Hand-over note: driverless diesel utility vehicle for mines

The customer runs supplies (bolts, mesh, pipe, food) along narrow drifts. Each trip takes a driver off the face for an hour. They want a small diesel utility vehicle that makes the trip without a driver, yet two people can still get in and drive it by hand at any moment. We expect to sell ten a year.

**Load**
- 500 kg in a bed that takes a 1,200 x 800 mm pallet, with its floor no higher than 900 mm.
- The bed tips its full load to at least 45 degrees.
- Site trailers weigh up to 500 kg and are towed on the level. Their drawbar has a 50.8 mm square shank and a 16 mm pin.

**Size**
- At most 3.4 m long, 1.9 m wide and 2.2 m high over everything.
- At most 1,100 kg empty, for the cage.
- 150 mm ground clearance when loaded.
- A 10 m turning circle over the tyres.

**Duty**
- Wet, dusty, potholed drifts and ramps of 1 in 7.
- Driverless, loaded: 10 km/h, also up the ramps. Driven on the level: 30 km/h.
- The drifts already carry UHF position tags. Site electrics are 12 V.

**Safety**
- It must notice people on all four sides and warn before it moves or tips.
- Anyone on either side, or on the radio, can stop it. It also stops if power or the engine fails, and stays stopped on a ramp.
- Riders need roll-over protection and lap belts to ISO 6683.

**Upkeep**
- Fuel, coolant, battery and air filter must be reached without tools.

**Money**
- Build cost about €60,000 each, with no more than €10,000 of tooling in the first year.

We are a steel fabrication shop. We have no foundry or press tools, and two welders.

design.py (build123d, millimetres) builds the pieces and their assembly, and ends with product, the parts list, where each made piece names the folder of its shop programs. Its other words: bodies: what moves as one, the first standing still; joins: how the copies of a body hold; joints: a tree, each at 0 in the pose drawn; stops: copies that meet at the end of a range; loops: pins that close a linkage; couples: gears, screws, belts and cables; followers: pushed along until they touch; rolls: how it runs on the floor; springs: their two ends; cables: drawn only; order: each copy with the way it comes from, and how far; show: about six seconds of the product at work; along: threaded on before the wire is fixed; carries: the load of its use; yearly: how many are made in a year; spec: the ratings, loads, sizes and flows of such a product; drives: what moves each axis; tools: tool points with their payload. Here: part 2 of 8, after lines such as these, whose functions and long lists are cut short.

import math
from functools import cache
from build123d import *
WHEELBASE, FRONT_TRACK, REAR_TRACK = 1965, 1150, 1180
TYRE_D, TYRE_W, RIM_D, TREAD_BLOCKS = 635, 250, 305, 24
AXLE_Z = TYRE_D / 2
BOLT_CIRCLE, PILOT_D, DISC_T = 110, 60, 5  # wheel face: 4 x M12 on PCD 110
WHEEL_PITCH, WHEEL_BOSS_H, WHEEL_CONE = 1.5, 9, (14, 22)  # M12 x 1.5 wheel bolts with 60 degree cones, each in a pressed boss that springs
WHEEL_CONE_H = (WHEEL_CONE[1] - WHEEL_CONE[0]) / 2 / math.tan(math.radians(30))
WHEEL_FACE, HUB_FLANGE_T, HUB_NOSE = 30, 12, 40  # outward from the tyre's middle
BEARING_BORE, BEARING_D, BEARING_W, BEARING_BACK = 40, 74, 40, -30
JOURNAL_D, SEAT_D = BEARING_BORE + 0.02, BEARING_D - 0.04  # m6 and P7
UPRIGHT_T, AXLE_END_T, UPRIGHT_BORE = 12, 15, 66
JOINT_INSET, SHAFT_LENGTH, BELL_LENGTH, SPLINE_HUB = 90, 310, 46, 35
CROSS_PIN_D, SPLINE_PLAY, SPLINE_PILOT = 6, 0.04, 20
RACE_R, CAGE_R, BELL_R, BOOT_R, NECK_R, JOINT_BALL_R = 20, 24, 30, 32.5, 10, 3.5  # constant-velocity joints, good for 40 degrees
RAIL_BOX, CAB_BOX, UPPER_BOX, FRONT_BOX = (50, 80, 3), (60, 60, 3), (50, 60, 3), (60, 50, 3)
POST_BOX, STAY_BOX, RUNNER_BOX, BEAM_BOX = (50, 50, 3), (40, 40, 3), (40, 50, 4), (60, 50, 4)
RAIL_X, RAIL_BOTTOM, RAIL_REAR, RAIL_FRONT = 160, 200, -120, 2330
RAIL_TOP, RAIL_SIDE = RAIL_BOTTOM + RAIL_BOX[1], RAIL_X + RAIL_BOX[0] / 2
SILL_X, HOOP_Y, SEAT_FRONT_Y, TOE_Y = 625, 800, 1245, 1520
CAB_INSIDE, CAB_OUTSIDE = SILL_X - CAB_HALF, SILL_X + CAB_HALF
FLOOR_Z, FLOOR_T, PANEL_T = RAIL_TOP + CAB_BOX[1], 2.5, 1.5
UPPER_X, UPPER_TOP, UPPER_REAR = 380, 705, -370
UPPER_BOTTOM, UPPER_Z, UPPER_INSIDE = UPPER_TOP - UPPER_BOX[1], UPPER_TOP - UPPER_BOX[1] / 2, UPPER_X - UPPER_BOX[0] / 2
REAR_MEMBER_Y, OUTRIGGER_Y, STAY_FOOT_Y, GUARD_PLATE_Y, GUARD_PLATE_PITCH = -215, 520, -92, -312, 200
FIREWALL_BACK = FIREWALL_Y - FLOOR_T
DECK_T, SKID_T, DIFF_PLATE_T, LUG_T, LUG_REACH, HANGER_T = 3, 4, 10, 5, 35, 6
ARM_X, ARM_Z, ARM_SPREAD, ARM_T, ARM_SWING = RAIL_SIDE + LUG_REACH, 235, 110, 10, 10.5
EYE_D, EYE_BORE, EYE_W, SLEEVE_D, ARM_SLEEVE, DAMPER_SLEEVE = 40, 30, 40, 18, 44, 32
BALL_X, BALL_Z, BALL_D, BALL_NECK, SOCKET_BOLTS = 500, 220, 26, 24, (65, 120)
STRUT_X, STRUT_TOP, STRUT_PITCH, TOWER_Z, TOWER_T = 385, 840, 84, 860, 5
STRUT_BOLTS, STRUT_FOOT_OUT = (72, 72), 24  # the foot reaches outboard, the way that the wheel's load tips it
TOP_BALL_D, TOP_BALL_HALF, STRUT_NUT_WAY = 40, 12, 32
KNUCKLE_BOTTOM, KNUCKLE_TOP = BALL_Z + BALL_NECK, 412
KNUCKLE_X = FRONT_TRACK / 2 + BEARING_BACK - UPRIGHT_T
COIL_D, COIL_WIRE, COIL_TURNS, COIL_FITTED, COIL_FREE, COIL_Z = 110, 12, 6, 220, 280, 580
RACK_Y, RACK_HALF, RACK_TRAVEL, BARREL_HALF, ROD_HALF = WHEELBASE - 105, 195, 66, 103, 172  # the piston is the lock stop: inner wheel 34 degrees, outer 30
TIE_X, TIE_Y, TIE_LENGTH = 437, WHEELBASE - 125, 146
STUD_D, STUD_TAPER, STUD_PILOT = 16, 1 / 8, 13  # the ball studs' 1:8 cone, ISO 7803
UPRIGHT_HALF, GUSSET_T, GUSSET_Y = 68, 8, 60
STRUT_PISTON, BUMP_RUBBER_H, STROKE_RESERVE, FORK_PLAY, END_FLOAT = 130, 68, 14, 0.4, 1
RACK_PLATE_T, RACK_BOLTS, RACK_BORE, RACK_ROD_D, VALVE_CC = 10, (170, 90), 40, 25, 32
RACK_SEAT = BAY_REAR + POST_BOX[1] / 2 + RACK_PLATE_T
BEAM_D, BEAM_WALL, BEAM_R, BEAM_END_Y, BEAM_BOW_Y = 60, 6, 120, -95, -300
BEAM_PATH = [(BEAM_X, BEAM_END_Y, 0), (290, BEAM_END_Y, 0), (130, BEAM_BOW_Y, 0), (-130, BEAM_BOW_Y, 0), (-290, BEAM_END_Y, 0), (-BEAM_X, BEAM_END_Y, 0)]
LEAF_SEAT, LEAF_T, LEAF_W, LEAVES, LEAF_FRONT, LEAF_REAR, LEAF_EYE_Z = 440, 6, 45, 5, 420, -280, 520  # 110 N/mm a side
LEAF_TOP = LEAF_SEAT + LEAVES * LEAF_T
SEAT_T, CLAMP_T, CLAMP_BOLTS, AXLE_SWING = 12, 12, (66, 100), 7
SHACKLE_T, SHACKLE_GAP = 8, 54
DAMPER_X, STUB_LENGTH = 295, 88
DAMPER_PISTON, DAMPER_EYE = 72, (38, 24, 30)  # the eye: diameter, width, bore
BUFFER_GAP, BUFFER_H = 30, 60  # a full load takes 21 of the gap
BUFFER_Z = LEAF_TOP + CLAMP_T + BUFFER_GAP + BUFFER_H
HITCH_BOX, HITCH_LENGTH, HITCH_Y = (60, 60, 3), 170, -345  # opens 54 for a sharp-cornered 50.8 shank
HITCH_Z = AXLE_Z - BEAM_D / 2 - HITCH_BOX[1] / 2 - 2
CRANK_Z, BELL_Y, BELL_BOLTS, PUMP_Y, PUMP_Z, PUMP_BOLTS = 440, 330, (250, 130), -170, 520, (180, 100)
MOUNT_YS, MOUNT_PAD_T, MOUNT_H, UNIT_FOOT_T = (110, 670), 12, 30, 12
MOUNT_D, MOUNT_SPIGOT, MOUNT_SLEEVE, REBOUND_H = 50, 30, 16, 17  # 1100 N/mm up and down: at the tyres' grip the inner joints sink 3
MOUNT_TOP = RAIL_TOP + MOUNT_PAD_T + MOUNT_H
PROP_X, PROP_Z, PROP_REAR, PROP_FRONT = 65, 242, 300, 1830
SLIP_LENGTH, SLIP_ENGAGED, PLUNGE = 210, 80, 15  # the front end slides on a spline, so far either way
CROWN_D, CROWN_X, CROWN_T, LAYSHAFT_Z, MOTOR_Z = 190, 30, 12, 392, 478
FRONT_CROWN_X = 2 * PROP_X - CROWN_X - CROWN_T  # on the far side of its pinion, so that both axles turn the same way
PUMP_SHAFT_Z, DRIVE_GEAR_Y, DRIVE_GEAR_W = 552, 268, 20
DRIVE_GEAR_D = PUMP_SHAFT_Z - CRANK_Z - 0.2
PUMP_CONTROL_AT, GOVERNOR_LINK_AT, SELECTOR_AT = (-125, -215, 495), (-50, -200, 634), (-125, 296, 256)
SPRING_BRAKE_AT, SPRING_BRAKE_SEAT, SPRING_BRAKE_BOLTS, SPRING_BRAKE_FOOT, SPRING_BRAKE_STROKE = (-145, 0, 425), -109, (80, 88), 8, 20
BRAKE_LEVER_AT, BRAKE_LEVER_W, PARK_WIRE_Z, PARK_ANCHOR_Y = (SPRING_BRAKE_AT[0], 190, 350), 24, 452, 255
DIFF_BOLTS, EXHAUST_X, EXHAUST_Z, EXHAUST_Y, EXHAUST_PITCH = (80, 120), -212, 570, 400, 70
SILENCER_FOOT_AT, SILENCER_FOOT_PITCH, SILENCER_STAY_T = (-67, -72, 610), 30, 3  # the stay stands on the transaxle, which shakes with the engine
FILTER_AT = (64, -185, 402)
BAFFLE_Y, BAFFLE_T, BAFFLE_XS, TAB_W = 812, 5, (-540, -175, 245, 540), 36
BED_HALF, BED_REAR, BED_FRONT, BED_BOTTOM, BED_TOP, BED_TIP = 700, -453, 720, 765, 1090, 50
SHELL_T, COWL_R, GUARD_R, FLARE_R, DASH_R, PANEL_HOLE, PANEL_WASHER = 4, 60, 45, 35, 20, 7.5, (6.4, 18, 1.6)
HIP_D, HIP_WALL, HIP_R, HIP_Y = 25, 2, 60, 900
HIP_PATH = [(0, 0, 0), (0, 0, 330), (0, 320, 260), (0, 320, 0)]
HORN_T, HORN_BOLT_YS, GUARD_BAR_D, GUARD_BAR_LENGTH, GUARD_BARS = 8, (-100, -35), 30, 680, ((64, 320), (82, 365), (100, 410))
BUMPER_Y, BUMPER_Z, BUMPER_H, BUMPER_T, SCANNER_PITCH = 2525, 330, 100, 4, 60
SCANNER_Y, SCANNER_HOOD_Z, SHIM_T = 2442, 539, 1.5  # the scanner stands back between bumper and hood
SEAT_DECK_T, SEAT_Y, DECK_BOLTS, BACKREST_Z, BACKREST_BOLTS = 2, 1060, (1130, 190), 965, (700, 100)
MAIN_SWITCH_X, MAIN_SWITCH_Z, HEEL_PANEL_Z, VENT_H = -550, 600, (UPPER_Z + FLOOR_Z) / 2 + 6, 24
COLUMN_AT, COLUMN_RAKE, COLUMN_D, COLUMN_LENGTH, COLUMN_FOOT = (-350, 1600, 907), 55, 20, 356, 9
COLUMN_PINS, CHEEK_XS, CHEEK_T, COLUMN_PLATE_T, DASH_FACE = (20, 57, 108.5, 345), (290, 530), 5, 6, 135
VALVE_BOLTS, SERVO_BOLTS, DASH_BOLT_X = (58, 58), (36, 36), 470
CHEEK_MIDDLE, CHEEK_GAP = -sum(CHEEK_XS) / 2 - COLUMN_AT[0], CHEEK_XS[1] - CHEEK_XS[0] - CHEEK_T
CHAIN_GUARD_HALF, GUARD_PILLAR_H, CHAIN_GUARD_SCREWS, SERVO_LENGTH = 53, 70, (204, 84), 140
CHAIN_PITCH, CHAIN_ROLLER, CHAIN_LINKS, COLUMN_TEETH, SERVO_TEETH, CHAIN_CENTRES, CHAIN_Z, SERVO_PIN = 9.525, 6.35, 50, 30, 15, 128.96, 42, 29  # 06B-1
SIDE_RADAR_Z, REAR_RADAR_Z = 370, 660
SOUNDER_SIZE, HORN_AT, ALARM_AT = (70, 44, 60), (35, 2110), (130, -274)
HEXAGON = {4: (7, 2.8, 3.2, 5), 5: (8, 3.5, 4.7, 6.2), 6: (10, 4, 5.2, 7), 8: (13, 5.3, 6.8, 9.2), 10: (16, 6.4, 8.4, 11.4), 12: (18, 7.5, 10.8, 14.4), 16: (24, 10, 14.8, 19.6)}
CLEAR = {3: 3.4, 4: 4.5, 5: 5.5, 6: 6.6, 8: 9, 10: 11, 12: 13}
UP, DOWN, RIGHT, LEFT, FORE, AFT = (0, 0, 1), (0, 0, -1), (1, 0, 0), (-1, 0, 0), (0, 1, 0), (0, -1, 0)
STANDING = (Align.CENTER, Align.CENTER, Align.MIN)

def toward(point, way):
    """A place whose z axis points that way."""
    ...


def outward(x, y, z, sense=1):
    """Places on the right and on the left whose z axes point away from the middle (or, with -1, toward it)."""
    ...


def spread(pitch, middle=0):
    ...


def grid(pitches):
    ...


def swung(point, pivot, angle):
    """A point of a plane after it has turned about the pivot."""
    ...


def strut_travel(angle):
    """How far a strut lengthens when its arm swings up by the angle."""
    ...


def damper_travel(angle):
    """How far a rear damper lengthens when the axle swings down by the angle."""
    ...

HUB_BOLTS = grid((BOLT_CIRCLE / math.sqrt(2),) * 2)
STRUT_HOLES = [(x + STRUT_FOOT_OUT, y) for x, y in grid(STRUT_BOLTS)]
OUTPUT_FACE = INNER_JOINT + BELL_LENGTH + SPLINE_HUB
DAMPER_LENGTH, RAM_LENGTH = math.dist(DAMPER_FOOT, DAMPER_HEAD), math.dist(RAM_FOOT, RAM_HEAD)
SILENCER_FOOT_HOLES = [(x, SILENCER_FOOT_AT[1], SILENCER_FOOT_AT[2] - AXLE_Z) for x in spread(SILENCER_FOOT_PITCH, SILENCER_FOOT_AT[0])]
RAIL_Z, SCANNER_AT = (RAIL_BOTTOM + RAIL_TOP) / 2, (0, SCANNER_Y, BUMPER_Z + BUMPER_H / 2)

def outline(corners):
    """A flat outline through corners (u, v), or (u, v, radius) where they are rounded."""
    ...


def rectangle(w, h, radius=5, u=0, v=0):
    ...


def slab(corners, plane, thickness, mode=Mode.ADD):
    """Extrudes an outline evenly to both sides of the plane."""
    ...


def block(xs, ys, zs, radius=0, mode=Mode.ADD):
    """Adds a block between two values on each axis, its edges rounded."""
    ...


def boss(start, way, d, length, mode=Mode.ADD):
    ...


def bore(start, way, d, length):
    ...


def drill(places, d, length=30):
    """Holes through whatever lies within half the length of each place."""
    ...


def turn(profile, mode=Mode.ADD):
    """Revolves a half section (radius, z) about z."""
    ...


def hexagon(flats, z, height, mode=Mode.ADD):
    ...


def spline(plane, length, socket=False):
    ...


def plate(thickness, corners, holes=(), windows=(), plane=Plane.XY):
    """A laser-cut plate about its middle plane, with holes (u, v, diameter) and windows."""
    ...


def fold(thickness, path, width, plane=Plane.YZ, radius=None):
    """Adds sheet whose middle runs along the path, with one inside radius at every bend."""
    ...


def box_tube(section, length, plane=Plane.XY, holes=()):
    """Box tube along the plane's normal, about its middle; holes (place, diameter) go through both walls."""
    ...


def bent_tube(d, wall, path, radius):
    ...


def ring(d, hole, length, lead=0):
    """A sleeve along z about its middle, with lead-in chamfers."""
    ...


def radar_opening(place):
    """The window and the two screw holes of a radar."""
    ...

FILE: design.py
def make_side_panel():
    vents = [rectangle(220, VENT_H, 10, 0, z) for z in range(-80, 81, 40)]
    with BuildPart() as panel:
        add(plate(PANEL_T, rectangle(SEAT_FRONT_Y - HOOP_Y + 20, UPPER_TOP - FLOOR_Z + 20, 12), windows=vents, plane=Plane.YZ))
        radar_opening(outward(0, 0, SIDE_RADAR_Z - (UPPER_TOP + RAIL_TOP) / 2)[0])
    return panel.part


def make_deck_tab():
    return plate(HANGER_T, rectangle(2 * CAB_INSIDE - DECK_BOLTS[0], TAB_W, 0), [(0, 0, 6)])


def make_hip_rail():
    return bent_tube(HIP_D, HIP_WALL, HIP_PATH, HIP_R)


def make_column_cheek():
    top, wall = DASH_FACE - SHELL_T - COLUMN_PLATE_T, FIREWALL_BACK - COLUMN_AT[1]
    foot, back, front = (swung(corner, (0, 0), 90 - COLUMN_RAKE) for corner in ((-54, -14), (-28, top), (28, top)))
    return plate(CHEEK_T, [(*foot, 8), back, front, (35, 62, 20), (wall, 90), (wall, -190), (wall - 25, -190, 10), (70, -62, 30)], plane=Plane.YZ)


def make_valve_plate():
    """The motor's holes are slots, to tension the chain."""
    holes = [(0, 0, 25)] + [(x, y, CLEAR[8]) for x, y in grid(VALVE_BOLTS)] + [(CHEEK_MIDDLE + x, y, 5) for x, y in grid(CHAIN_GUARD_SCREWS)]
    slots = [rectangle(30.2, 26.2, 13, -CHAIN_CENTRES)] + [rectangle(10, 6, 2.9, x - CHAIN_CENTRES, y) for x, y in grid(SERVO_BOLTS)]
    return plate(COLUMN_PLATE_T, rectangle(CHEEK_GAP, 102, 0, CHEEK_MIDDLE), holes, slots)


def chain_guard(side):
    """Half of the cover over the steering chain."""
    high = GUARD_PILLAR_H + PANEL_T / 2
    with BuildPart() as guard:
        fold(PANEL_T, [(side * y, z) for y, z in ((CHAIN_GUARD_HALF, 2), (CHAIN_GUARD_HALF, high), (0.5, high))], CHEEK_GAP - 4, Plane.YZ.offset(CHEEK_MIDDLE))
        drill([Pos(0, 0, high)], COLUMN_D + 4)
        drill([Pos(CHEEK_MIDDLE + x, y, high) for x, y in grid(CHAIN_GUARD_SCREWS) if y * side > 0], CLEAR[5])
    return guard.part


def make_guard_pillar():
    with BuildPart() as pillar:
        hexagon(8, 0, GUARD_PILLAR_H)
        boss((0, 0, 0), DOWN, 5, 8)
        bore((0, 0, GUARD_PILLAR_H), DOWN, 5, 10)
    return pillar.part


def make_front_chain_guard():
    return chain_guard(1)


def make_rear_chain_guard():
    return chain_guard(-1)


def make_dash_plate():
    return plate(COLUMN_PLATE_T, rectangle(CHEEK_GAP + 25, 60, 5, CHEEK_MIDDLE), [(0, 0, 25), (-DASH_BOLT_X - COLUMN_AT[0], 0, 6)])


def make_guard_plate():
    reach = GUARD_PLATE_Y - REAR_MEMBER_Y
    with BuildPart() as guard:
        fold(DECK_T, [(20, DECK_T / 2), (reach, DECK_T / 2), (reach, -185)], 370)
        drill([toward((x, reach, -150), FORE) for x in spread(250)] + [toward((0, reach, -120), FORE)], 20)
        drill([Pos(x, 0, 0) for x in spread(GUARD_PLATE_PITCH)], CLEAR[10])
        drill([Pos(ALARM_AT[0], ALARM_AT[1] - REAR_MEMBER_Y, 0)], CLEAR[8])
        radar_opening(Pos(0, reach, REAR_RADAR_Z - UPPER_TOP - MOUNT_PAD_T) * Rot(90, 0, 0))
    return guard.part


def make_bed_pad():
    return plate(BED_BOTTOM - RUNNER_BOX[1] - UPPER_TOP, rectangle(36, 100))


# Front guard

def make_guard_horn():
    nose, low = BUMPER_Y - BUMPER_T - RAIL_FRONT, BUMPER_Z - RAIL_Z
    corners = [(-125, -35, 10), (20, -35, 20), (60, low - 38, 10), (nose, low - 38), (nose, low + 38), (35, low + 38, 15), (35, 215, 30), (100, 255, 30), (135, 442, 25), (65, 442, 25), (-25, 240, 40), (-25, 38, 20), (-125, 38, 10)]
    return plate(HORN_T, corners, [(y, 0, CLEAR[12]) for y in HORN_BOLT_YS] + [(y, z, GUARD_BAR_D + 0.3) for y, z in GUARD_BARS], plane=Plane.YZ)


def make_horn_shim():
    """Takes up the play with which the welded guard slides over the rails."""
    return plate(SHIM_T, rectangle(105, 64, 8, sum(HORN_BOLT_YS) / 2), [(y, 0, CLEAR[12]) for y in HORN_BOLT_YS], plane=Plane.YZ)


def make_scanner_hood():
    half = RAIL_SIDE + SHIM_T
    return plate(BUMPER_T, [(-half, -70), (half, -70), (half, -5), (70, 70, 25), (-70, 70, 25), (-half, -5)])


def make_guard_bar():
    return ring(GUARD_BAR_D, GUARD_BAR_D - 4, GUARD_BAR_LENGTH)


def make_bar_plug():
    outside = GUARD_BAR_D / 2
    shank, rib = outside - 3, outside - 1.7  # the ribs stand 0.3 proud of the tube's bore
    ribs = [corner for z in (-14, -10, -6) for corner in ((shank, z), (rib, z + 2), (rib, z + 3), (shank, z + 3))]
    with BuildPart() as plug:
        turn([(0, -14), *ribs, (shank, 0), (outside, 0), (outside, 5, 3), (0, 5)])
    return plug.part


def make_bumper():
    half = (BUMPER_H - BUMPER_T) / 2
    with BuildPart() as bumper:
        fold(BUMPER_T, [(SCANNER_Y - BUMPER_Y - 37, half), (-BUMPER_T / 2, half), (-BUMPER_T / 2, -half), (-40, -half)], 760)
        drill([Pos(x, SCANNER_AT[1] - BUMPER_Y - 10, half) for x in spread(SCANNER_PITCH)], CLEAR[6])
        radar_opening(Rot(90, 0, 0))
    return bumper.part


# Hubs, front suspension and steering

def make_hub():
    journal, back, shoulder, flange = JOURNAL_D / 2, BEARING_BACK + 1, BEARING_BACK + BEARING_W, WHEEL_FACE - HUB_FLANGE_T
    with BuildPart() as hub:
        turn([(0, back), (journal - 1, back), (journal, back + 1), (journal, shoulder), (25, shoulder), (25, flange), (69, flange), (69, WHEEL_FACE),
              (PILOT_D / 2, WHEEL_FACE), (PILOT_D / 2, HUB_NOSE - 1), (PILOT_D / 2 - 1, HUB_NOSE), (0, HUB_NOSE)])
        spline(Plane.XY.offset(back), HUB_NOSE - back, socket=True)
        drill([Pos(x, y, WHEEL_FACE) for x, y in HUB_BOLTS], 12)
    return hub.part


def make_bearing_housing():
    seat = SEAT_D / 2
    with BuildPart() as housing:
        turn([(seat + 1, 0), (67, 0), (67, 14), (46, 14), (46, BEARING_W + 4), (45, BEARING_W + 5), (UPRIGHT_BORE / 2, BEARING_W + 5), (UPRIGHT_BORE / 2, BEARING_W), (seat, BEARING_W), (seat, 1)])
        drill([Pos(x, y, 0) for x, y in HUB_BOLTS], 10)
    return housing.part


def upright(thickness, corners):
    return plate(thickness, corners, [(0, 0, UPRIGHT_BORE)] + [(y, z, CLEAR[10]) for y, z in HUB_BOLTS], plane=Plane.YZ)


def make_front_upright():
    low, high = KNUCKLE_BOTTOM - AXLE_Z, KNUCKLE_TOP - AXLE_Z
    return upright(UPRIGHT_T, [(-40, low), (40, low), (UPRIGHT_HALF, -40, 20), (UPRIGHT_HALF, high), (-UPRIGHT_HALF, high), (-UPRIGHT_HALF, -40, 20)])


def taper_seat(blank, at, way):
    """A plate whose pilot hole is opened to the cone of a ball stud, which enters that way."""
    with BuildPart() as piece:
        add(blank)
        with Locations(toward(at, way)):
            Cone(STUD_D / 2, (STUD_D - STUD_TAPER * UPRIGHT_T) / 2, UPRIGHT_T, mode=Mode.SUBTRACT)
    return piece.part


def knuckle_foot_blank():
    return plate(UPRIGHT_T, [(KNUCKLE_X - BALL_X, -32), (KNUCKLE_X - BALL_X, 32), (-22, 20, 14), (-22, -20, 14)], [(0, 0, STUD_PILOT)])


def make_knuckle_foot():
    return taper_seat(knuckle_foot_blank(), (0, 0, 0), UP)


def make_knuckle_gusset():
    reach = KNUCKLE_X - STRUT_X
    return plate(GUSSET_T, [(0, 0), (-reach, 0), (-reach, -8), (-12, -62), (0, -62)], plane=Plane.XZ)


def tie_seat(side):
    return (side * (TIE_X - STRUT_X), TIE_Y - WHEELBASE, 0)


def steering_arm_blank(side):
    """The knuckle's top plate, about the strut's foot."""
    root, half, (tie_x, tie_y, _) = KNUCKLE_X - STRUT_X, UPRIGHT_HALF, tie_seat(1)
    corners = [(root, -half), (root, half), (-28, half, 16), (-28, 24 - half, 16), (-4, -half, 8), (tie_x - 20, -half, 16), (tie_x - 20, tie_y - 20, 16), (tie_x + 18, tie_y - 20, 16), (tie_x + 40, -half, 25)]
    return plate(UPRIGHT_T, [(side * x, *rest) for x, *rest in corners], [(side * tie_x, tie_y, STUD_PILOT)] + [(side * x, y, CLEAR[10]) for x, y in STRUT_HOLES])


def make_steering_arm():
    return taper_seat(steering_arm_blank(1), tie_seat(1), DOWN)


def make_left_steering_arm():
    return taper_seat(steering_arm_blank(-1), tie_seat(-1), DOWN)


def make_lower_arm():
    """The A of the front suspension, about its pivot line."""
    root, tip, outer, inner = EYE_D / 2, BALL_X - ARM_X - 45, ARM_SPREAD + 17, ARM_SPREAD - 17
    half = [(root, inner), (50, inner - 8, 20), (135, 12, 10)]
    rim = [(root, outer), (60, outer, 30), (tip, 24, 12)]
    corners = half[::-1] + rim + [(x, -y, *r) for x, y, *r in rim[::-1] + half]
    return plate(ARM_T, corners, [(BALL_X - ARM_X - x, 0, 10.2) for x in SOCKET_BOLTS])  # close holes: the bolts take braking in shear


def make_arm_eye():
    return ring(EYE_D, EYE_BORE, EYE_W, 0.5)


def pivot_bush(sleeve_length):
    """The steel shell and the rubber of a bonded bush; the rubber twists about the sleeve, which the bolt clamps."""
    return ring(EYE_BORE + 0.08, SLEEVE_D + 0.1, sleeve_length - 0.6, 0.5)


def make_arm_bush():
    return pivot_bush(ARM_SLEEVE)


def make_arm_sleeve():
    return ring(SLEEVE_D, 12.2, ARM_SLEEVE, 0.5)


def make_damper_sleeve():
    return ring(SLEEVE_D, 12.2, DAMPER_SLEEVE, 0.5)


def make_ball_stud():
    """Its cone ends short of the plate's far face, so that the nut draws it tight."""
    cone = UPRIGHT_T - 1
    with BuildPart() as stud:
        Sphere(BALL_D / 2)
        turn([(0, 0), (7, 0), (7, BALL_NECK - 6), (STUD_D / 2, BALL_NECK), ((STUD_D - STUD_TAPER * cone) / 2, BALL_NECK + cone), (6, BALL_NECK + cone), (6, BALL_NECK + 28), (0, BALL_NECK + 28)])
    return stud.part


def make_stud_nut():
    with BuildPart() as nut:
        turn([(0, 0), (13, 0), (13, 2), (9, 4), (0, 4)])
        hexagon(HEXAGON[12][0], 0, 13)
        bore((0, 0, 0), UP, 12, 13)
    return nut.part


def make_ball_socket():
    top = ARM_Z - ARM_T / 2 - BALL_Z
    with BuildPart() as socket:
        turn([(0, -18), (19, -18, 6), (19, 6), (0, 6)])
        slab([(-10, -12), (-10, 2), (-30, 2), (-42, top), (-SOCKET_BOLTS[1] - 16, top), (-SOCKET_BOLTS[1] - 16, top - 14), (-50, top - 14)], Plane.XZ, 30)
        Sphere(BALL_D / 2 + 0.05, mode=Mode.SUBTRACT)
        drill([Pos(-x, 0, 0) for x in SOCKET_BOLTS], 10)
    return socket.part


def make_tie_rod_end():
    with BuildPart() as end:
        turn([(0, -18), (19, -18, 6), (19, 6), (0, 6)])
        boss((15, 0, 0), RIGHT, 17, 15)
        boss((30, 0, 0), RIGHT, 12, 38)
        Sphere(BALL_D / 2 + 0.05, mode=Mode.SUBTRACT)
    return end.part


def make_axial_socket():
    """Screws into the end of the steering rod."""
    back = ROD_HALF - RACK_HALF
    with BuildPart() as socket:
        turn([(0, back - 18), (7, back - 18), (7, back + 8), (19, back + 8), (19, 6, 3), (0, 6)])
        hexagon(30, back, 8)
        Sphere(BALL_D / 2 + 0.05, mode=Mode.SUBTRACT)
    return socket.part


def make_axial_ball():
    with BuildPart() as ball:
        Sphere(BALL_D / 2)
        turn([(0, 0), (7, 0), (7, 30), (6, 30), (6, 68), (0, 68)])
    return ball.part


def make_tie_rod():
    """A turnbuckle that sets the toe: the thread toward +z is left-handed."""
    with BuildPart() as rod:
        hexagon(22, -TIE_LENGTH / 2, TIE_LENGTH)
        drill([Pos(0, 0, z) for z in spread(TIE_LENGTH)], 10.2, 62)
        drill([Pos(0, 0, z) for z in spread(TIE_LENGTH)], 12, 52)
    return rod.part


def make_strut_body():
    """About the foot; the piston lands on a rebound buffer at full droop, and has stroke in hand at full bump."""
    seat = COIL_Z - KNUCKLE_TOP
    low, high = STRUT_PISTON + strut_travel(ARM_SWING) - STROKE_RESERVE, STRUT_PISTON + 20 + strut_travel(-ARM_SWING)
    with BuildPart() as strut:
        turn([(0, 0), (24, 0), (24, seat - 14), (COIL_D / 2, seat - 4), (COIL_D / 2, seat), (41, seat), (41, seat + 8), (24, seat + 8), (24, 285), (0, 285)])
        slab(rectangle(STRUT_BOLTS[0] + 28, STRUT_BOLTS[1] + 28, 14, STRUT_FOOT_OUT), Plane.XY.offset(7), 14)
        drill(STRUT_HOLES, 10)
        bore((0, 0, low), UP, 36.1, high - low)
        bore((0, 0, high), UP, 22.1, 200)
    return strut.part


def make_strut_rod():
    """Its stem passes through the spring cap; a key in its tip holds it while the lock nut is tightened."""
    shoulder, neck, piston = COIL_Z + COIL_FITTED - KNUCKLE_TOP - 8, STRUT_TOP + TOP_BALL_HALF - KNUCKLE_TOP - 4, STRUT_PISTON
    with BuildPart() as rod:
        turn([(0, piston), (18, piston), (18, piston + 20), (11, piston + 20), (11, shoulder), (7, shoulder), (7, neck), (6, neck), (6, neck + 23), (0, neck + 23)])
        hexagon(5, neck + 17, 6, Mode.SUBTRACT)
    return rod.part


def make_bump_rubber():
    """Grips the strut's rod under the spring cap; the strut's body meets it after half the bump travel."""
    folds = [(25 - 4 * (k % 2) - k / 2, -k * BUMP_RUBBER_H / 7) for k in range(8)]
    with BuildPart() as rubber:
        turn([(10.8, 0), *folds, (10.8, -BUMP_RUBBER_H)])
    return rubber.part


def make_spring_cap():
    seat = COIL_Z + COIL_FITTED - STRUT_TOP
    with BuildPart() as cap:
        turn([(0, seat - 8), (41, seat - 8), (41, seat), (COIL_D / 2, seat), (COIL_D / 2, seat + 4), (12, seat + 18), (12, 0), (0, 0)])
        Sphere(TOP_BALL_D / 2)
        split(bisect_by=Plane.XY.offset(TOP_BALL_HALF), keep=Keep.BOTTOM)
        drill([Pos(0, 0, 0)], 14.1, 100)
    return cap.part


def make_strut_mount():
    top = TOWER_Z - STRUT_TOP
    with BuildPart() as mount:
        turn([(0, -8), (26, -8), (29, top - 12), (0, top - 12)])
        slab(rectangle(60, STRUT_PITCH + 28, 14), Plane.XY.offset(top - 6), 12)
        Sphere(TOP_BALL_D / 2 + 0.05, mode=Mode.SUBTRACT)
        bore((0, 0, 0), UP, STRUT_NUT_WAY, top)
        drill([Pos(0, y, top) for y in spread(STRUT_PITCH)], 10)
    return mount.part


def make_coil_spring():
    with BuildPart() as spring:
        Cylinder(COIL_D / 2, COIL_FITTED, align=STANDING)
        Cylinder(COIL_D / 2 - COIL_WIRE, COIL_FITTED, align=STANDING, mode=Mode.SUBTRACT)
    return spring.part


def make_steering_cylinder():
    back = RACK_SEAT - RACK_Y
    with BuildPart() as barrel:
        boss((-BARREL_HALF, 0, 0), RIGHT, 52, 2 * BARREL_HALF)
        for x in spread(RACK_BOLTS[0]):
            block(spread(30, x), (back, back + 12), spread(RACK_BOLTS[1] + 26))
            block(spread(30, x), (back, 0), (-18, 18))
        for x in spread(110):  # oil ports
            boss((x, 0, 0), UP, 22, 38)
        boss((0, 0, 0), UP, 18, 40)  # position sensor
        drill([toward((x, back, z), FORE) for x, z in grid(RACK_BOLTS)], CLEAR[10])
        drill([toward((0, 0, 0), RIGHT)], RACK_BORE + 0.1, 2 * RACK_TRAVEL + 30)
        drill([toward((0, 0, 0), RIGHT)], RACK_ROD_D + 0.1, 240)
    return barrel.part


def make_steering_rod():
    with BuildPart() as rod:
        boss((-ROD_HALF, 0, 0), RIGHT, RACK_ROD_D, 2 * ROD_HALF)
        boss((-15, 0, 0), RIGHT, RACK_BORE, 30)
        drill([toward((x, 0, 0), RIGHT) for x in spread(2 * ROD_HALF)], 14, 44)
    return rod.part


# Rear axle

def make_axle_beam():
    return bent_tube(BEAM_D, BEAM_WALL, BEAM_PATH, BEAM_R)


def make_rear_upright():
    return upright(AXLE_END_T, [(68, -68, 30), (68, 68, 30), (-85, 68, 30), (BEAM_END_Y - 37, 32, 25), (BEAM_END_Y - 37, -32, 25), (-85, -68, 30)])


def make_spring_perch():
    """Stands on the beam and reaches forward over the half shaft."""
    top = LEAF_SEAT - SEAT_T - AXLE_Z
    return plate(HANGER_T, [(-40, 4), (42, 4), (55, 72, 20), (150, top - 16), (150, top), (-35, top)], [(0, 0, BEAM_D + 0.2)], plane=Plane.YZ)


def make_spring_seat():
    inner = DAMPER_X - UPPER_X - 32
    corners = [(52, 68, 8), (-52, 68, 8), (-52, -50, 15), (inner, -72, 8), (inner, -138, 8), (52, -138, 8)]
    return plate(SEAT_T, corners, [(x, y, 10) for x, y in grid(CLAMP_BOLTS)] + [(0, 0, 14.3)])


def make_spring_clamp():
    return plate(CLAMP_T, rectangle(104, 132, 12), [(x, y, CLEAR[10]) for x, y in grid(CLAMP_BOLTS)])


def make_shackle_boss():
    return ring(EYE_D - 0.1, EYE_BORE, UPPER_BOX[0], 1)


def make_shackle_bush():
    return pivot_bush(SHACKLE_GAP)


def make_shackle_sleeve():
    return ring(SLEEVE_D, 12.2, SHACKLE_GAP, 0.5)


def make_shackle():
    return plate(SHACKLE_T, rectangle(40, UPPER_Z - LEAF_EYE_Z + 40, 18), [(0, z, 12.3) for z in spread(UPPER_Z - LEAF_EYE_Z)], plane=Plane.YZ)


def make_leaf_spring():
    """Five leaves, flat where they are clamped, about the middle of the seat."""
    pack, eye, flat = LEAF_TOP - LEAF_SEAT, LEAF_EYE_Z - LEAF_SEAT, 70
    with BuildPart() as spring:
        with BuildSketch(Plane.YZ):
            Rectangle(2 * flat, pack, align=(Align.CENTER, Align.MIN))
            for end in (LEAF_FRONT, LEAF_REAR):
                s, run, rise = math.copysign(1, end), abs(end) - flat, eye - 10 - pack
                radius = (run ** 2 + rise ** 2) / (2 * rise)
                sweep_angle = math.degrees(math.asin(run / radius))
                for k in range(LEAVES):
                    top, under = ([swung((s * flat, z), (s * flat, pack + radius), s * sweep_angle * (1 - k / (LEAVES + 0.5)) * f) for f in (0, 0.5, 1)] for z in (pack - k * LEAF_T, pack - (k + 1) * LEAF_T))
                    with BuildLine():
                        ThreePointArc(*top)
                        Line(top[2], under[2])
                        ThreePointArc(*under)
                        Line(top[0], under[0])
                    make_face()
            with Locations((LEAF_FRONT, eye), (LEAF_REAR, eye)):
                Circle(20)
        extrude(amount=LEAF_W / 2, both=True)
        for end, width in ((LEAF_FRONT, UPPER_BOX[0] - FORK_PLAY), (LEAF_REAR, SHACKLE_GAP)):  # the bolts clamp the bushes' sleeves and leave the eyes free
            boss((-width / 2, end, eye), RIGHT, 20, width)
            drill([toward((0, end, eye), RIGHT)], 12.2, width)
        boss((0, 0, 0), DOWN, 14, 8)  # the centre bolt's head locates it
    return spring.part


def pin_eye(z, d, width, hole):
    boss((-width / 2, 0, z), RIGHT, d, width)
    bore((-width, 0, z), RIGHT, hole, 2 * width)


def make_damper_body():
    """The piston lands on a rebound buffer at full droop, and has stroke in hand at full bump."""
    low, high = DAMPER_PISTON + damper_travel(-AXLE_SWING) - STROKE_RESERVE, DAMPER_PISTON + 14 + damper_travel(AXLE_SWING)
    with BuildPart() as body:
        turn([(0, 12), (11, 12), (11, 22), (21, 28), (21, 170), (0, 170)])
        pin_eye(0, *DAMPER_EYE)
        bore((0, 0, low), UP, 30.1, high - low)
        bore((0, 0, high), UP, 14.1, 100)
    return body.part


def make_damper_rod():
    piston = DAMPER_PISTON
    with BuildPart() as rod:
        turn([(0, piston), (15, piston), (15, piston + 14), (7, piston + 14), (7, DAMPER_LENGTH - 12), (0, DAMPER_LENGTH - 12)])
        pin_eye(DAMPER_LENGTH, *DAMPER_EYE)
    return rod.part


def make_damper_bush():
    """Lets the eye tilt as the axle rolls."""
    return ring(DAMPER_EYE[2], SLEEVE_D + 0.1, DAMPER_SLEEVE - 0.6, 2)


def make_buffer_post():
    return box_tube(POST_BOX, UPPER_BOTTOM - BUFFER_Z - MOUNT_PAD_T)


def make_buffer_pad():
    return plate(MOUNT_PAD_T, rectangle(58, 58, 8), [(0, 0, 10)])


def make_axle_buffer():
    with BuildPart() as buffer:
        turn([(0, 12), (5, 12), (5, 0), (27, 0), (27, -8), (16, -BUFFER_H, 10), (0, -BUFFER_H)])
    return buffer.part


def make_hitch_tube():
    return box_tube(HITCH_BOX, HITCH_LENGTH, Plane.XZ, [(toward((0, 55 - HITCH_LENGTH / 2, 0), RIGHT), 16.5)])


def make_hitch_cheek():
    low = HITCH_Z - AXLE_Z - 15
    return plate(HANGER_T, [(-42, -4), (-52, low, 6), (34, low, 6), (40, -4)], [(0, 0, BEAM_D + 0.2)], plane=Plane.YZ)


# Wheels and shafts

def make_tyre():
    r, half, bead = TYRE_D / 2, TYRE_W / 2, RIM_D / 2
    wall = [(bead, 88), (bead, 100), (bead + 14, 100), (bead + 60, half, 70), (r - 18, half - 4, 22), (r - 2, 66), (r - 13, 64), (r - 13, 56), (r, 54), (r, 6), (r - 13, 4)]
    inside = [(bead + 62, half - 10), (r - 30, half - 20)]
    with BuildPart() as tyre:
        turn(wall + [(x, -z, *rest) for x, z, *rest in wall[::-1] + inside] + inside[::-1])
        for s in (1, -1):  # slanted grooves part the tread into staggered blocks
            with Locations(*[Rot(0, 0, (k + s / 4 + 0.5) * 360 / TREAD_BLOCKS) * Pos(r, 0, s * 68) * Rot(s * 20, -s * 5, 0) for k in range(TREAD_BLOCKS)]):
                Box(32, 16, 140, mode=Mode.SUBTRACT)
    return tyre.part


def make_rim():
    bead = RIM_D / 2
    half = [(bead - 8, 60), (bead, 72), (bead, 100), (bead + 13, 100), (bead + 13, 104), (bead - 3, 104), (bead - 3, 74), (bead - 11, 62)]
    with BuildPart() as rim:
        turn(half + [(x, -z) for x, z in half[::-1]])
        turn([(PILOT_D / 2 + 0.1, WHEEL_FACE), (80, WHEEL_FACE), (105, WHEEL_FACE + 18), (bead - 10, WHEEL_FACE + 18), (bead - 10, WHEEL_FACE + 18 + DISC_T),
              (103, WHEEL_FACE + 18 + DISC_T), (78, WHEEL_FACE + DISC_T), (PILOT_D / 2 + 0.1, WHEEL_FACE + DISC_T)])
        with Locations(*[Pos(x, y, WHEEL_FACE) for x, y in HUB_BOLTS]):
            Cone(19, 13, WHEEL_BOSS_H, align=STANDING)
            Cylinder(13, 1.5, align=STANDING, mode=Mode.SUBTRACT)
            Cylinder(WHEEL_CONE[0] / 2, WHEEL_BOSS_H, align=STANDING, mode=Mode.SUBTRACT)
            with Locations((0, 0, WHEEL_BOSS_H - WHEEL_CONE_H)):
                Cone(WHEEL_CONE[0] / 2, WHEEL_CONE[1] / 2, WHEEL_CONE_H, align=STANDING, mode=Mode.SUBTRACT)
        drill([Rot(0, 0, 45 * k) * Pos(122, 0, WHEEL_FACE + 20) for k in range(8)], 22)
    return rim.part


def make_wheel_bolt():
    """About the wide end of its cone."""
    tip, (small, large) = -WHEEL_BOSS_H - HUB_FLANGE_T - 2, WHEEL_CONE
    with BuildPart() as bolt:
        turn([(0, tip), (6, tip), (6, -WHEEL_CONE_H), (small / 2, -WHEEL_CONE_H), (large / 2, 0), (large / 2, 2), (0, 2)])
        hexagon(17, 2, 12)
    return bolt.part


def make_bearing_inner_ring():
    with BuildPart() as inner:
        turn([(BEARING_BORE / 2, 0), (26, 0), (26, 8), (30, 8), (30, BEARING_W - 8), (26, BEARING_W - 8), (26, BEARING_W), (BEARING_BORE / 2 + 1.5, BEARING_W), (BEARING_BORE / 2, BEARING_W - 1.5)])
    return inner.part


def make_bearing_outer_ring():
    with BuildPart() as outer:
        turn([(26.05, 0), (BEARING_D / 2, 0, 1.5), (BEARING_D / 2, BEARING_W, 1.5), (26.05, BEARING_W), (26.05, BEARING_W - 7.95), (30.05, BEARING_W - 7.95), (30.05, 7.95), (26.05, 7.95)])
    return outer.part


def joint_balls(places, mode):
    play = 0.05 * (mode == Mode.SUBTRACT)
    with Locations(*[toward(Vector(place), Vector(place)) for place in places]):
        Cylinder(JOINT_BALL_R + play, 2 * (JOINT_BALL_R + play), mode=mode)

def bell():
    """The outer race of a constant-velocity joint, its back toward +z."""
    with BuildPart() as race:
        Sphere(BELL_R)
        boss((0, 0, 0), UP, 36, BELL_LENGTH)
        Sphere(CAGE_R + 0.05, rotation=(0, 0, 45), mode=Mode.SUBTRACT)
        joint_balls(row(2 * CAGE_R), Mode.SUBTRACT)
        split(bisect_by=Plane.XY.offset(-9))
    return race.part


def inner_race():
    with BuildPart() as race:
        Sphere(RACE_R - 0.05, -30, 30, rotation=(0, 0, 45))
        boss((0, 0, 0), UP, 2 * NECK_R, 80)
        joint_balls(row(2 * RACE_R - 2), Mode.SUBTRACT)
    return race.part


def make_ball_cage():
    with BuildPart() as cage:
        Cylinder(CAGE_R - 1, 12)
        Cylinder(RACE_R + 0.2, 12, mode=Mode.SUBTRACT)
        joint_balls(row(2 * CAGE_R) + file(2 * RACE_R - 2), Mode.ADD)
    return cage.part


def make_joint_boot():
    folds = [(22 + 8 * (k % 2) - 1.5 * k, 22 + 6 * k) for k in range(8)]
    with BuildPart() as boot:
        Sphere(BOOT_R)
        turn([(0, 22), *folds, (NECK_R + 3, 68), (NECK_R + 3, 78), (0, 78)])
        Sphere(BELL_R + 0.05, mode=Mode.SUBTRACT)
        bore((0, 0, 0), UP, 2 * NECK_R, 80)
        split(bisect_by=Plane.XY.offset(-5))
    return boot.part


def make_wheel_bell():
    shoulder, nose = JOINT_INSET + BEARING_BACK, JOINT_INSET + HUB_NOSE - 2
    with BuildPart() as stub:
        add(bell())
        turn([(0, BELL_LENGTH), (19, BELL_LENGTH), (25, shoulder - 4), (25, shoulder), (0, shoulder)])
        spline(Plane.XY.offset(shoulder), nose - shoulder)
        boss((0, 0, nose), UP, 16, 29)
    return stub.part


def make_inner_bell():
    with BuildPart() as race:
        add(bell())
        boss((0, 0, BELL_LENGTH), UP, 39, SPLINE_HUB)
        spline(Plane.XY.offset(BELL_LENGTH + 3), SPLINE_HUB, socket=True)
        drill([toward((0, 0, BELL_LENGTH + SPLINE_HUB / 2), FORE)], CROSS_PIN_D, 50)
    return race.part


def make_shaft_sleeve():
    bellows = [(19 + 5 * (k % 2), 150 + 7 * k) for k in range(9)]
    with BuildPart() as sleeve:
        add(inner_race())
        turn([(0, 80), (13, 80), (19, 92), *bellows, (0, bellows[-1][1])])
        spline(Plane.XY.offset(100), 110, socket=True)
    return sleeve.part


def make_shaft_bar():
    with BuildPart() as bar:
        add(inner_race())
        spline(Plane.XY.offset(80), SHAFT_LENGTH - 195)
    return bar.part


def journal(length):
    turn([(0, -length), (15, -length), (15, -40), (22, -40), (22, -25), (17.5, -25), (17.5, 0), (0, 0)])


def output_shaft(length, gear):
    with BuildPart() as shaft:
        journal(length)
        turn(gear)
        spline(Plane.XY, SPLINE_HUB - 5)
        drill([toward((0, 0, SPLINE_HUB / 2), FORE)], CROSS_PIN_D)
    return shaft.part


def crown_wheel(rim):
    """With the differential's cage and the pin for its spider gears."""
    with BuildPart() as cage:
        turn([(15.05, -CROWN_X), (42, -CROWN_X), *rim, (15.05, CROWN_X + CROWN_T), (15.05, 22), (35, 22), (35, -22), (15.05, -22)])
        boss((-38, 0, 0), RIGHT, 12, 76)
    return cage.part


def make_rear_crown_wheel():
    return crown_wheel([(42, CROWN_X), (CROWN_D / 2, CROWN_X), (CROWN_D / 2, CROWN_X + CROWN_T)])


def make_front_crown_wheel():
    back = FRONT_CROWN_X + CROWN_T
    return crown_wheel([(42, FRONT_CROWN_X), (CROWN_D / 2, FRONT_CROWN_X), (CROWN_D / 2, back), (32, back), (32, CROWN_X + CROWN_T)])


def make_spider_gear():
    with BuildPart() as gear:
        turn([(6.05, 19), (11.5, 19), (17, 28), (17, 30), (6.05, 30)])
    return gear.part


def make_side_shaft(track):
    side = track / 2 - OUTPUT_FACE
    return output_shaft(side - 20, [(r, x - side) for r, x in ((0, 12), (18.5, 12), (27.5, 17.5), (27.5, 21.9), (0, 21.9))])


def make_pinion_shaft(reach):
    radius = PROP_X - CROWN_X - CROWN_T - 0.2
    return output_shaft(reach - 50, [(0, 75 - reach), (radius, 75 - reach), (radius, 25 - reach), (0, 25 - reach)])


def make_layshaft():
    with BuildPart() as shaft:
        journal(-PUMP_Y - 50)
        boss((0, 0, -48), DOWN, 2 * (MOTOR_Z - LAYSHAFT_Z - 22), 20)
        boss((0, 0, PUMP_Y + 75), DOWN, 2 * (CROWN_X - 1), 35)
    return shaft.part


def make_input_gear():
    with BuildPart() as shaft:
        journal(60)
        boss((0, 0, -48), DOWN, 42, 20)
        spline(Plane.XY.offset(-24), 24, socket=True)
    return shaft.part


def make_drive_gear():
    """Its spline stands in the flywheel."""
    with BuildPart() as shaft:
        journal(BELL_Y - DRIVE_GEAR_Y)
        boss((0, 0, DRIVE_GEAR_Y - BELL_Y - DRIVE_GEAR_W / 2), UP, DRIVE_GEAR_D, DRIVE_GEAR_W)
        spline(Plane.XY, 26)
    return shaft.part


def make_pump_shaft():
    """Takes the engine's power back over the axle to the pump."""
    with BuildPart() as shaft:
        journal(DRIVE_GEAR_Y - PUMP_Y + 26)
        boss((0, 0, PUMP_Y - DRIVE_GEAR_Y - DRIVE_GEAR_W / 2), UP, DRIVE_GEAR_D, DRIVE_GEAR_W)
        spline(Plane.XY.offset(-24), 24, socket=True)
    return shaft.part


def crank_section(play):
    return [(0, 2 - play), (130 + play, 2 - play), (130 + play, 28 + play), (25 + play, 28 + play), (25 + play, 350 + play), (0, 350 + play)]


def make_crankshaft():
    with BuildPart() as shaft:
        turn(crank_section(0))
        spline(Plane.XY, 28, socket=True)
    return shaft.part


def make_hydrostatic_motor():
    """The shaft of the motor or of the pump, and its barrel with seven piston bores."""
    with BuildPart() as rotor:
        journal(50)
        boss((0, 0, -46), DOWN, 62, 38)
        spline(Plane.XY, 22)
        drill([Rot(0, 0, 360 * k / 7) * Pos(21, 0, -84) for k in range(7)], 15, 60)
    return rotor.part


def output_seat(point, way):
    """The bearing boss in a gear case for one of its shafts."""
    inward = -Vector(way)
    boss(Vector(point) + inward * 2, inward, 54, 42)
    bore(point, inward, 35.1, 47)
    bore(Vector(point) + inward * 24.9, inward, 44.1, 15.2)


def propeller_end(length):
    """A booted joint and its length of tube, about the shoulder of the pinion that it is pinned to."""
    turn([(0, 0), (19.5, 0), (19.5, 40), (30, 50), (30, 85), (16, 100), (16, length), (0, length)])
    spline(Plane.XY, SPLINE_HUB, socket=True)
    drill([toward((0, 0, SPLINE_HUB / 2), FORE)], CROSS_PIN_D, 50)


def make_propeller_shaft():
    tube = PROP_FRONT - PROP_REAR - SLIP_LENGTH - PLUNGE
    with BuildPart() as shaft:
        propeller_end(tube)
        spline(Plane.XY.offset(tube), PLUNGE + SLIP_ENGAGED)
    return shaft.part


def make_slip_sleeve():
    """Its skirt slides on the shaft's tube and keeps the grease in."""
    skirt = 2 * PLUNGE + 10
    with BuildPart() as sleeve:
        propeller_end(SLIP_LENGTH)
        boss((0, 0, 90), UP, 39, SLIP_LENGTH + skirt - 90)
        bore((0, 0, SLIP_LENGTH), UP, 32.2, skirt)
        spline(Plane.XY.offset(SLIP_LENGTH - SLIP_ENGAGED - PLUNGE), SLIP_ENGAGED + PLUNGE, socket=True)
    return sleeve.part


# Power train; the transaxle stands about the rear axle, the engine about its flywheel face

def unit_feet(y, z):
    block(spread(2 * RAIL_X + MOUNT_D), spread(MOUNT_D, y), (z, z + UNIT_FOOT_T))
    drill([Pos(x, y, z) for x in spread(2 * RAIL_X)], MOUNT_SPIGOT)


def make_transaxle():
    side, crank, prop, pump = REAR_TRACK / 2 - OUTPUT_FACE, CRANK_Z - AXLE_Z, PROP_Z - AXLE_Z, PUMP_Z - AXLE_Z
    profile = [(PUMP_Y, 280, 15), (PUMP_Y, 60, 40), (-85, -108, 60), (PROP_REAR - 2, -108, 8), (PROP_REAR - 2, 250, 20), (100, 280, 60)]
    with BuildPart() as case:
        slab(profile, Plane.YZ, 2 * side - 24)
        for y in (-90, 70, 150, 230):  # cast ribs
            block(spread(2 * side - 6), spread(10, y), (-20, 255))
        block(spread(210), (PUMP_Y, PUMP_Y + 22), spread(140, pump))
        boss((2 - side, 0, 0), RIGHT, 110, 2 * side - 4)
        boss((0, 240, crank), FORE, 230, BELL_Y - 240)
        boss((0, BELL_Y - 12, crank), FORE, 310, 12)
        block((-50, 50), (-20, 110), (270, 305), 8)  # selector cover
        for x in spread(50):  # solenoids of the differential lock and the front drive clutch
            boss((x, 110, 292), AFT, 36, 70)
        boss((0, DRIVE_GEAR_Y - 22, PUMP_SHAFT_Z - AXLE_Z), FORE, DRIVE_GEAR_D + 22, 54)
        block((SELECTOR_AT[0] - 8, 14 - side), (SELECTOR_AT[1] - 40, SELECTOR_AT[1]), spread(16, SELECTOR_AT[2] - AXLE_Z))  # range selector
        for y in spread(SPRING_BRAKE_BOLTS[0]):  # pads for the spring brake
            block((SPRING_BRAKE_SEAT, 14 - side), spread(24, y), spread(SPRING_BRAKE_BOLTS[1] + 20, SPRING_BRAKE_AT[2] - AXLE_Z))
        block((SPRING_BRAKE_AT[0] - 10, 14 - side), spread(8, PARK_ANCHOR_Y), spread(20, PARK_WIRE_Z - AXLE_Z))  # the parking wire's sheath bears on it
        drill([toward((SPRING_BRAKE_AT[0], PARK_ANCHOR_Y, PARK_WIRE_Z - AXLE_Z), FORE)], 8)
        block(spread(SILENCER_FOOT_PITCH + 28, SILENCER_FOOT_AT[0]), spread(36, SILENCER_FOOT_AT[1]), (270, SILENCER_FOOT_AT[2] - AXLE_Z))  # pad for the silencer's stay
        drill([Pos(hole) for hole in SILENCER_FOOT_HOLES], 8, 40)
        boss(Vector(FILTER_AT) - (0, 0, AXLE_Z), FORE, 64, 25)
        boss(Vector(FILTER_AT) - (0, 0, AXLE_Z), AFT, 20, 14)
        unit_feet(MOUNT_YS[0], MOUNT_TOP - AXLE_Z)
        slab([(PUMP_Y + 24, 268, 10), (PUMP_Y + 24, 45, 30), (-78, -100, 50), (PROP_REAR - 12, -100, 5), (PROP_REAR - 12, 240, 12), (100, 268, 50)], Plane.YZ, 2 * side - 40, Mode.SUBTRACT)
        for z in (CRANK_Z, PUMP_SHAFT_Z):
            drill([toward((0, DRIVE_GEAR_Y, z - AXLE_Z), FORE)], DRIVE_GEAR_D + 6, DRIVE_GEAR_W + 6)
        bore((0, DRIVE_GEAR_Y + 27, PUMP_SHAFT_Z - AXLE_Z), AFT, 30.1, 120)
        drill([toward((SPRING_BRAKE_SEAT, y, SPRING_BRAKE_AT[2] - AXLE_Z + z), RIGHT) for y, z in grid(SPRING_BRAKE_BOLTS)], 8, 32)
        bore((-side, BRAKE_LEVER_AT[1], BRAKE_LEVER_AT[2] - AXLE_Z), RIGHT, 20.1, 25)
        drill([toward((x, BELL_Y, crank + z), FORE) for x, z in grid(BELL_BOLTS)], CLEAR[10])
        drill([toward((x, PUMP_Y, pump + z), FORE) for x, z in grid(PUMP_BOLTS)], 10, 40)
        for point, way in (((side, 0, 0), RIGHT), ((-side, 0, 0), LEFT), ((PROP_X, PROP_REAR, prop), FORE), ((0, BELL_Y, crank), FORE), *(((0, PUMP_Y, z - AXLE_Z), AFT) for z in (LAYSHAFT_Z, MOTOR_Z, PUMP_SHAFT_Z))):
            output_seat(point, way)
    return case.part


def make_hydrostatic_unit():
    with BuildPart() as unit:
        block(spread(210), (-12, 0), spread(140))
        block(spread(140), (-100, -6), (-82, 75), 10)
        block(spread(260), (-120, -90), (-78, -6), 8)
        boss((-180, -112, -56), RIGHT, 28, 360)  # oil gallery across its back
        for fin in range(-50, 51, 20):
            block(spread(5, fin), (-115, -90), (0, 66))
        boss((0, -55, 70), UP, 60, 35)  # gear pump for steering and tipping
        (x, y, z), link_at = (Vector(at) - (0, PUMP_Y, PUMP_Z) for at in (PUMP_CONTROL_AT, GOVERNOR_LINK_AT))
        block((x - 10, -65), spread(34, y), (z, z + 45), 4)  # servo control with its centring spring
        block(spread(20, link_at.X), (link_at.Y - 24, link_at.Y), (70, link_at.Z + 10), 4)
        drill([toward((u, 0, v), FORE) for u, v in grid(PUMP_BOLTS)], CLEAR[10])
        for z in (MOTOR_Z, PUMP_SHAFT_Z):
            bore((0, -44, z - PUMP_Z), AFT, 66, 44)
            output_seat((0, 0, z - PUMP_Z), FORE)
    return unit.part


def make_brake_lever():
    """Turns the cam of the transaxle's wet discs; the spring brake pushes it on and the parking wire pulls it on, each without the other."""
    wall = OUTPUT_FACE - REAR_TRACK / 2 + 12 - BRAKE_LEVER_AT[0]
    high = PARK_WIRE_Z - BRAKE_LEVER_AT[2] + 10
    with BuildPart() as arm:
        slab(rectangle(BRAKE_LEVER_W, high, 4, 0, high / 2), Plane.YZ, 10)
        boss((-5, 0, 0), RIGHT, 36, 10)
        boss((0, 0, 0), RIGHT, 20, wall + 12)
        for x in (wall - 4.1, wall + 8.1):
            boss((x, 0, 0), RIGHT, 26, 4)
    return arm.part


def make_spring_brake():
    """Its spring lies behind the piston; oil before the piston holds the brake off while the dump valve on top has current."""
    seat = SPRING_BRAKE_SEAT - SPRING_BRAKE_AT[0]
    with BuildPart() as barrel:
        boss((0, -60, 0), FORE, 66, 170)
        fillet(barrel.edges().filter_by(GeomType.CIRCLE), 5)
        slab(rectangle(SPRING_BRAKE_BOLTS[0] + 26, SPRING_BRAKE_BOLTS[1] + 20, 8), Plane.YZ.offset(seat - SPRING_BRAKE_FOOT / 2), SPRING_BRAKE_FOOT)
        block(spread(44), (60, 104), (20, 62), 3)
        drill([toward((seat, y, z), RIGHT) for y, z in grid(SPRING_BRAKE_BOLTS)], CLEAR[8])
        bore((0, 70 - SPRING_BRAKE_STROKE, 0), FORE, 50.1, SPRING_BRAKE_STROKE + 26)  # 10 in hand for the discs' wear
        bore((0, 70, 0), FORE, 16.1, 50)
    return barrel.part


def make_spring_brake_rod():
    tip = BRAKE_LEVER_AT[1] - BRAKE_LEVER_W / 2
    with BuildPart() as rod:
        turn([(0, 70), (25, 70), (25, 86), (8, 86), (8, tip, 6), (0, tip)])
    return rod.part


def make_oil_filter():
    with BuildPart() as can:
        turn([(10, 0), (34, 0), (34, 6), (32, 8), (32, 70, 10), (0, 70), (0, 18), (10, 18)])
    return can.part


def make_engine():
    port = (EXHAUST_X, EXHAUST_Y - BELL_Y, EXHAUST_Z - CRANK_Z)
    with BuildPart() as engine:
        boss((0, 0, 0), FORE, 310, 55)  # flywheel housing
        block((-105, 105), (50, 375), (-125, 150), 14)  # crankcase
        block((-115, 25), (80, 350), (-215, -110), 18)  # sump
        block((-85, 85), (65, 365), (140, 225), 8)  # head
        block((-60, 55), (75, 355), (215, 272), 20)  # rocker cover
        block((95, 160), (170, 310), (20, 125), 10)  # injection pump
        block((80, 135), (95, 335), (170, 215), 14)  # inlet manifold
        block((-140, -80), (100, 330), (150, 200), 16)  # exhaust manifold
        for y in (135, 215, 295):
            boss((70, y, 220), UP, 18, 42)  # injectors
            boss((135, 133 + y / 2, 120), UP, 15, 28)
        block((port[0] - 22, -110), (port[1] + 22, port[1] + 70), (port[2] - 22, 185), 14)
        boss(port, FORE, 40, 40)
        slab(rectangle(44, EXHAUST_PITCH + 24, 12, port[0], port[2]), Plane.XZ.offset(-port[1] - 7), 14)
        boss((-150, 265, 55), FORE, 105, 115)  # alternator
        boss((-135, 50, -45), FORE, 75, 170)  # starter
        for x, z, d in ((0, 0, 120), (0, 150, 90), (-150, 55, 65)):
            boss((x, 360, z), FORE, d, 38)  # belt pulleys
        revolve(outline(crank_section(0.05)), Axis.Y, mode=Mode.SUBTRACT)
        bore((0, 0, 0), FORE, 60, 5)
        unit_feet(MOUNT_YS[1] - BELL_Y, MOUNT_TOP - CRANK_Z)
        drill([toward((x, 0, z), FORE) for x, z in grid(BELL_BOLTS)], 10, 44)
        drill([toward((port[0], port[1], z), FORE) for z in spread(EXHAUST_PITCH, port[2])], 8, 28)
    return engine.part


def make_silencer():
    """The stay on its tail pipe is stiff across the pipe and gives along it, as the hot pipe grows."""
    x, y, z = (SILENCER.inverse() * Pos(SILENCER_FOOT_AT)).position
    outer, inner = spread(SILENCER_FOOT_PITCH + 28, x)
    with BuildPart() as can:
        turn([(15, 0), (18, 0), (18, 45), (48, 60), (48, 270), (18, 285), (18, 730), (15, 730)])
        slab(rectangle(44, EXHAUST_PITCH + 24, 12), Plane.XY.offset(4), 8)
        slab([(0, -17), (outer - 10, y, 10), (inner, y), (inner, y + 12, 4), (outer - 4, y + 34, 20), (0, 17)], Plane.XY.offset(z + 15 + SILENCER_STAY_T / 2), SILENCER_STAY_T)
        block((outer, inner), (y, y + SILENCER_STAY_T), spread(30, z))
        bore((0, 0, 0), UP, 30, 730)
        drill([Pos(0, v, 0) for v in spread(EXHAUST_PITCH)], CLEAR[8])
        drill([toward((u, y, z), FORE) for u in spread(SILENCER_FOOT_PITCH, x)], CLEAR[8])
    return can.part


def make_exhaust_bolt():
    """Locked by the teeth under its flange, which bear the heat."""
    with BuildPart() as bolt:
        turn([(0, -20), (4, -20), (4, 0), (9, 0), (9, 1.2), (6.5, 2.5), (0, 2.5)])
        hexagon(HEXAGON[8][0], 0, 8)
    return bolt.part


def make_front_differential():
    side, nose, prop, sole = FRONT_TRACK / 2 - OUTPUT_FACE, PROP_FRONT - WHEELBASE, PROP_Z - AXLE_Z, RAIL_BOTTOM - AXLE_Z
    wall = FRONT_CROWN_X + CROWN_T + 1
    with BuildPart() as case:
        boss((-58, 0, 0), RIGHT, CROWN_D + 22, wall + 64)
        fillet(case.edges().filter_by(GeomType.CIRCLE), 10)
        boss((-8, 0, 0), RIGHT, CROWN_D + 38, 16)
        boss((2 - side, 0, 0), RIGHT, 80, 2 * side - 4)
        block(spread(150), spread(150), (sole, -55))
        boss((PROP_X, nose + 2, prop), FORE, 70, 120)
        bore((-48, 0, 0), RIGHT, CROWN_D + 6, wall + 48)
        boss((side - 4, 0, 0), RIGHT, 58, wall - side + 6)
        bore((side - 2, 0, 0), RIGHT, 42, 30)
        bore((PROP_X, nose + 44, prop), FORE, 47, -nose - 66)
        drill([Pos(x, y, sole) for x, y in grid(DIFF_BOLTS)], 10, 40)
        for point, way in (((side, 0, 0), RIGHT), ((-side, 0, 0), LEFT), ((PROP_X, nose, prop), AFT)):
            output_seat(point, way)
    return case.part


def make_engine_mount():
    """The load cushion under a foot of the power unit, on its steel base washer."""
    hole, rim = MOUNT_SLEEVE / 2 + 0.1, MOUNT_D / 2
    with BuildPart() as mount:
        turn([(hole, 0), (rim, 0), (rim, MOUNT_H, 3), (hole, MOUNT_H)])
    return mount.part
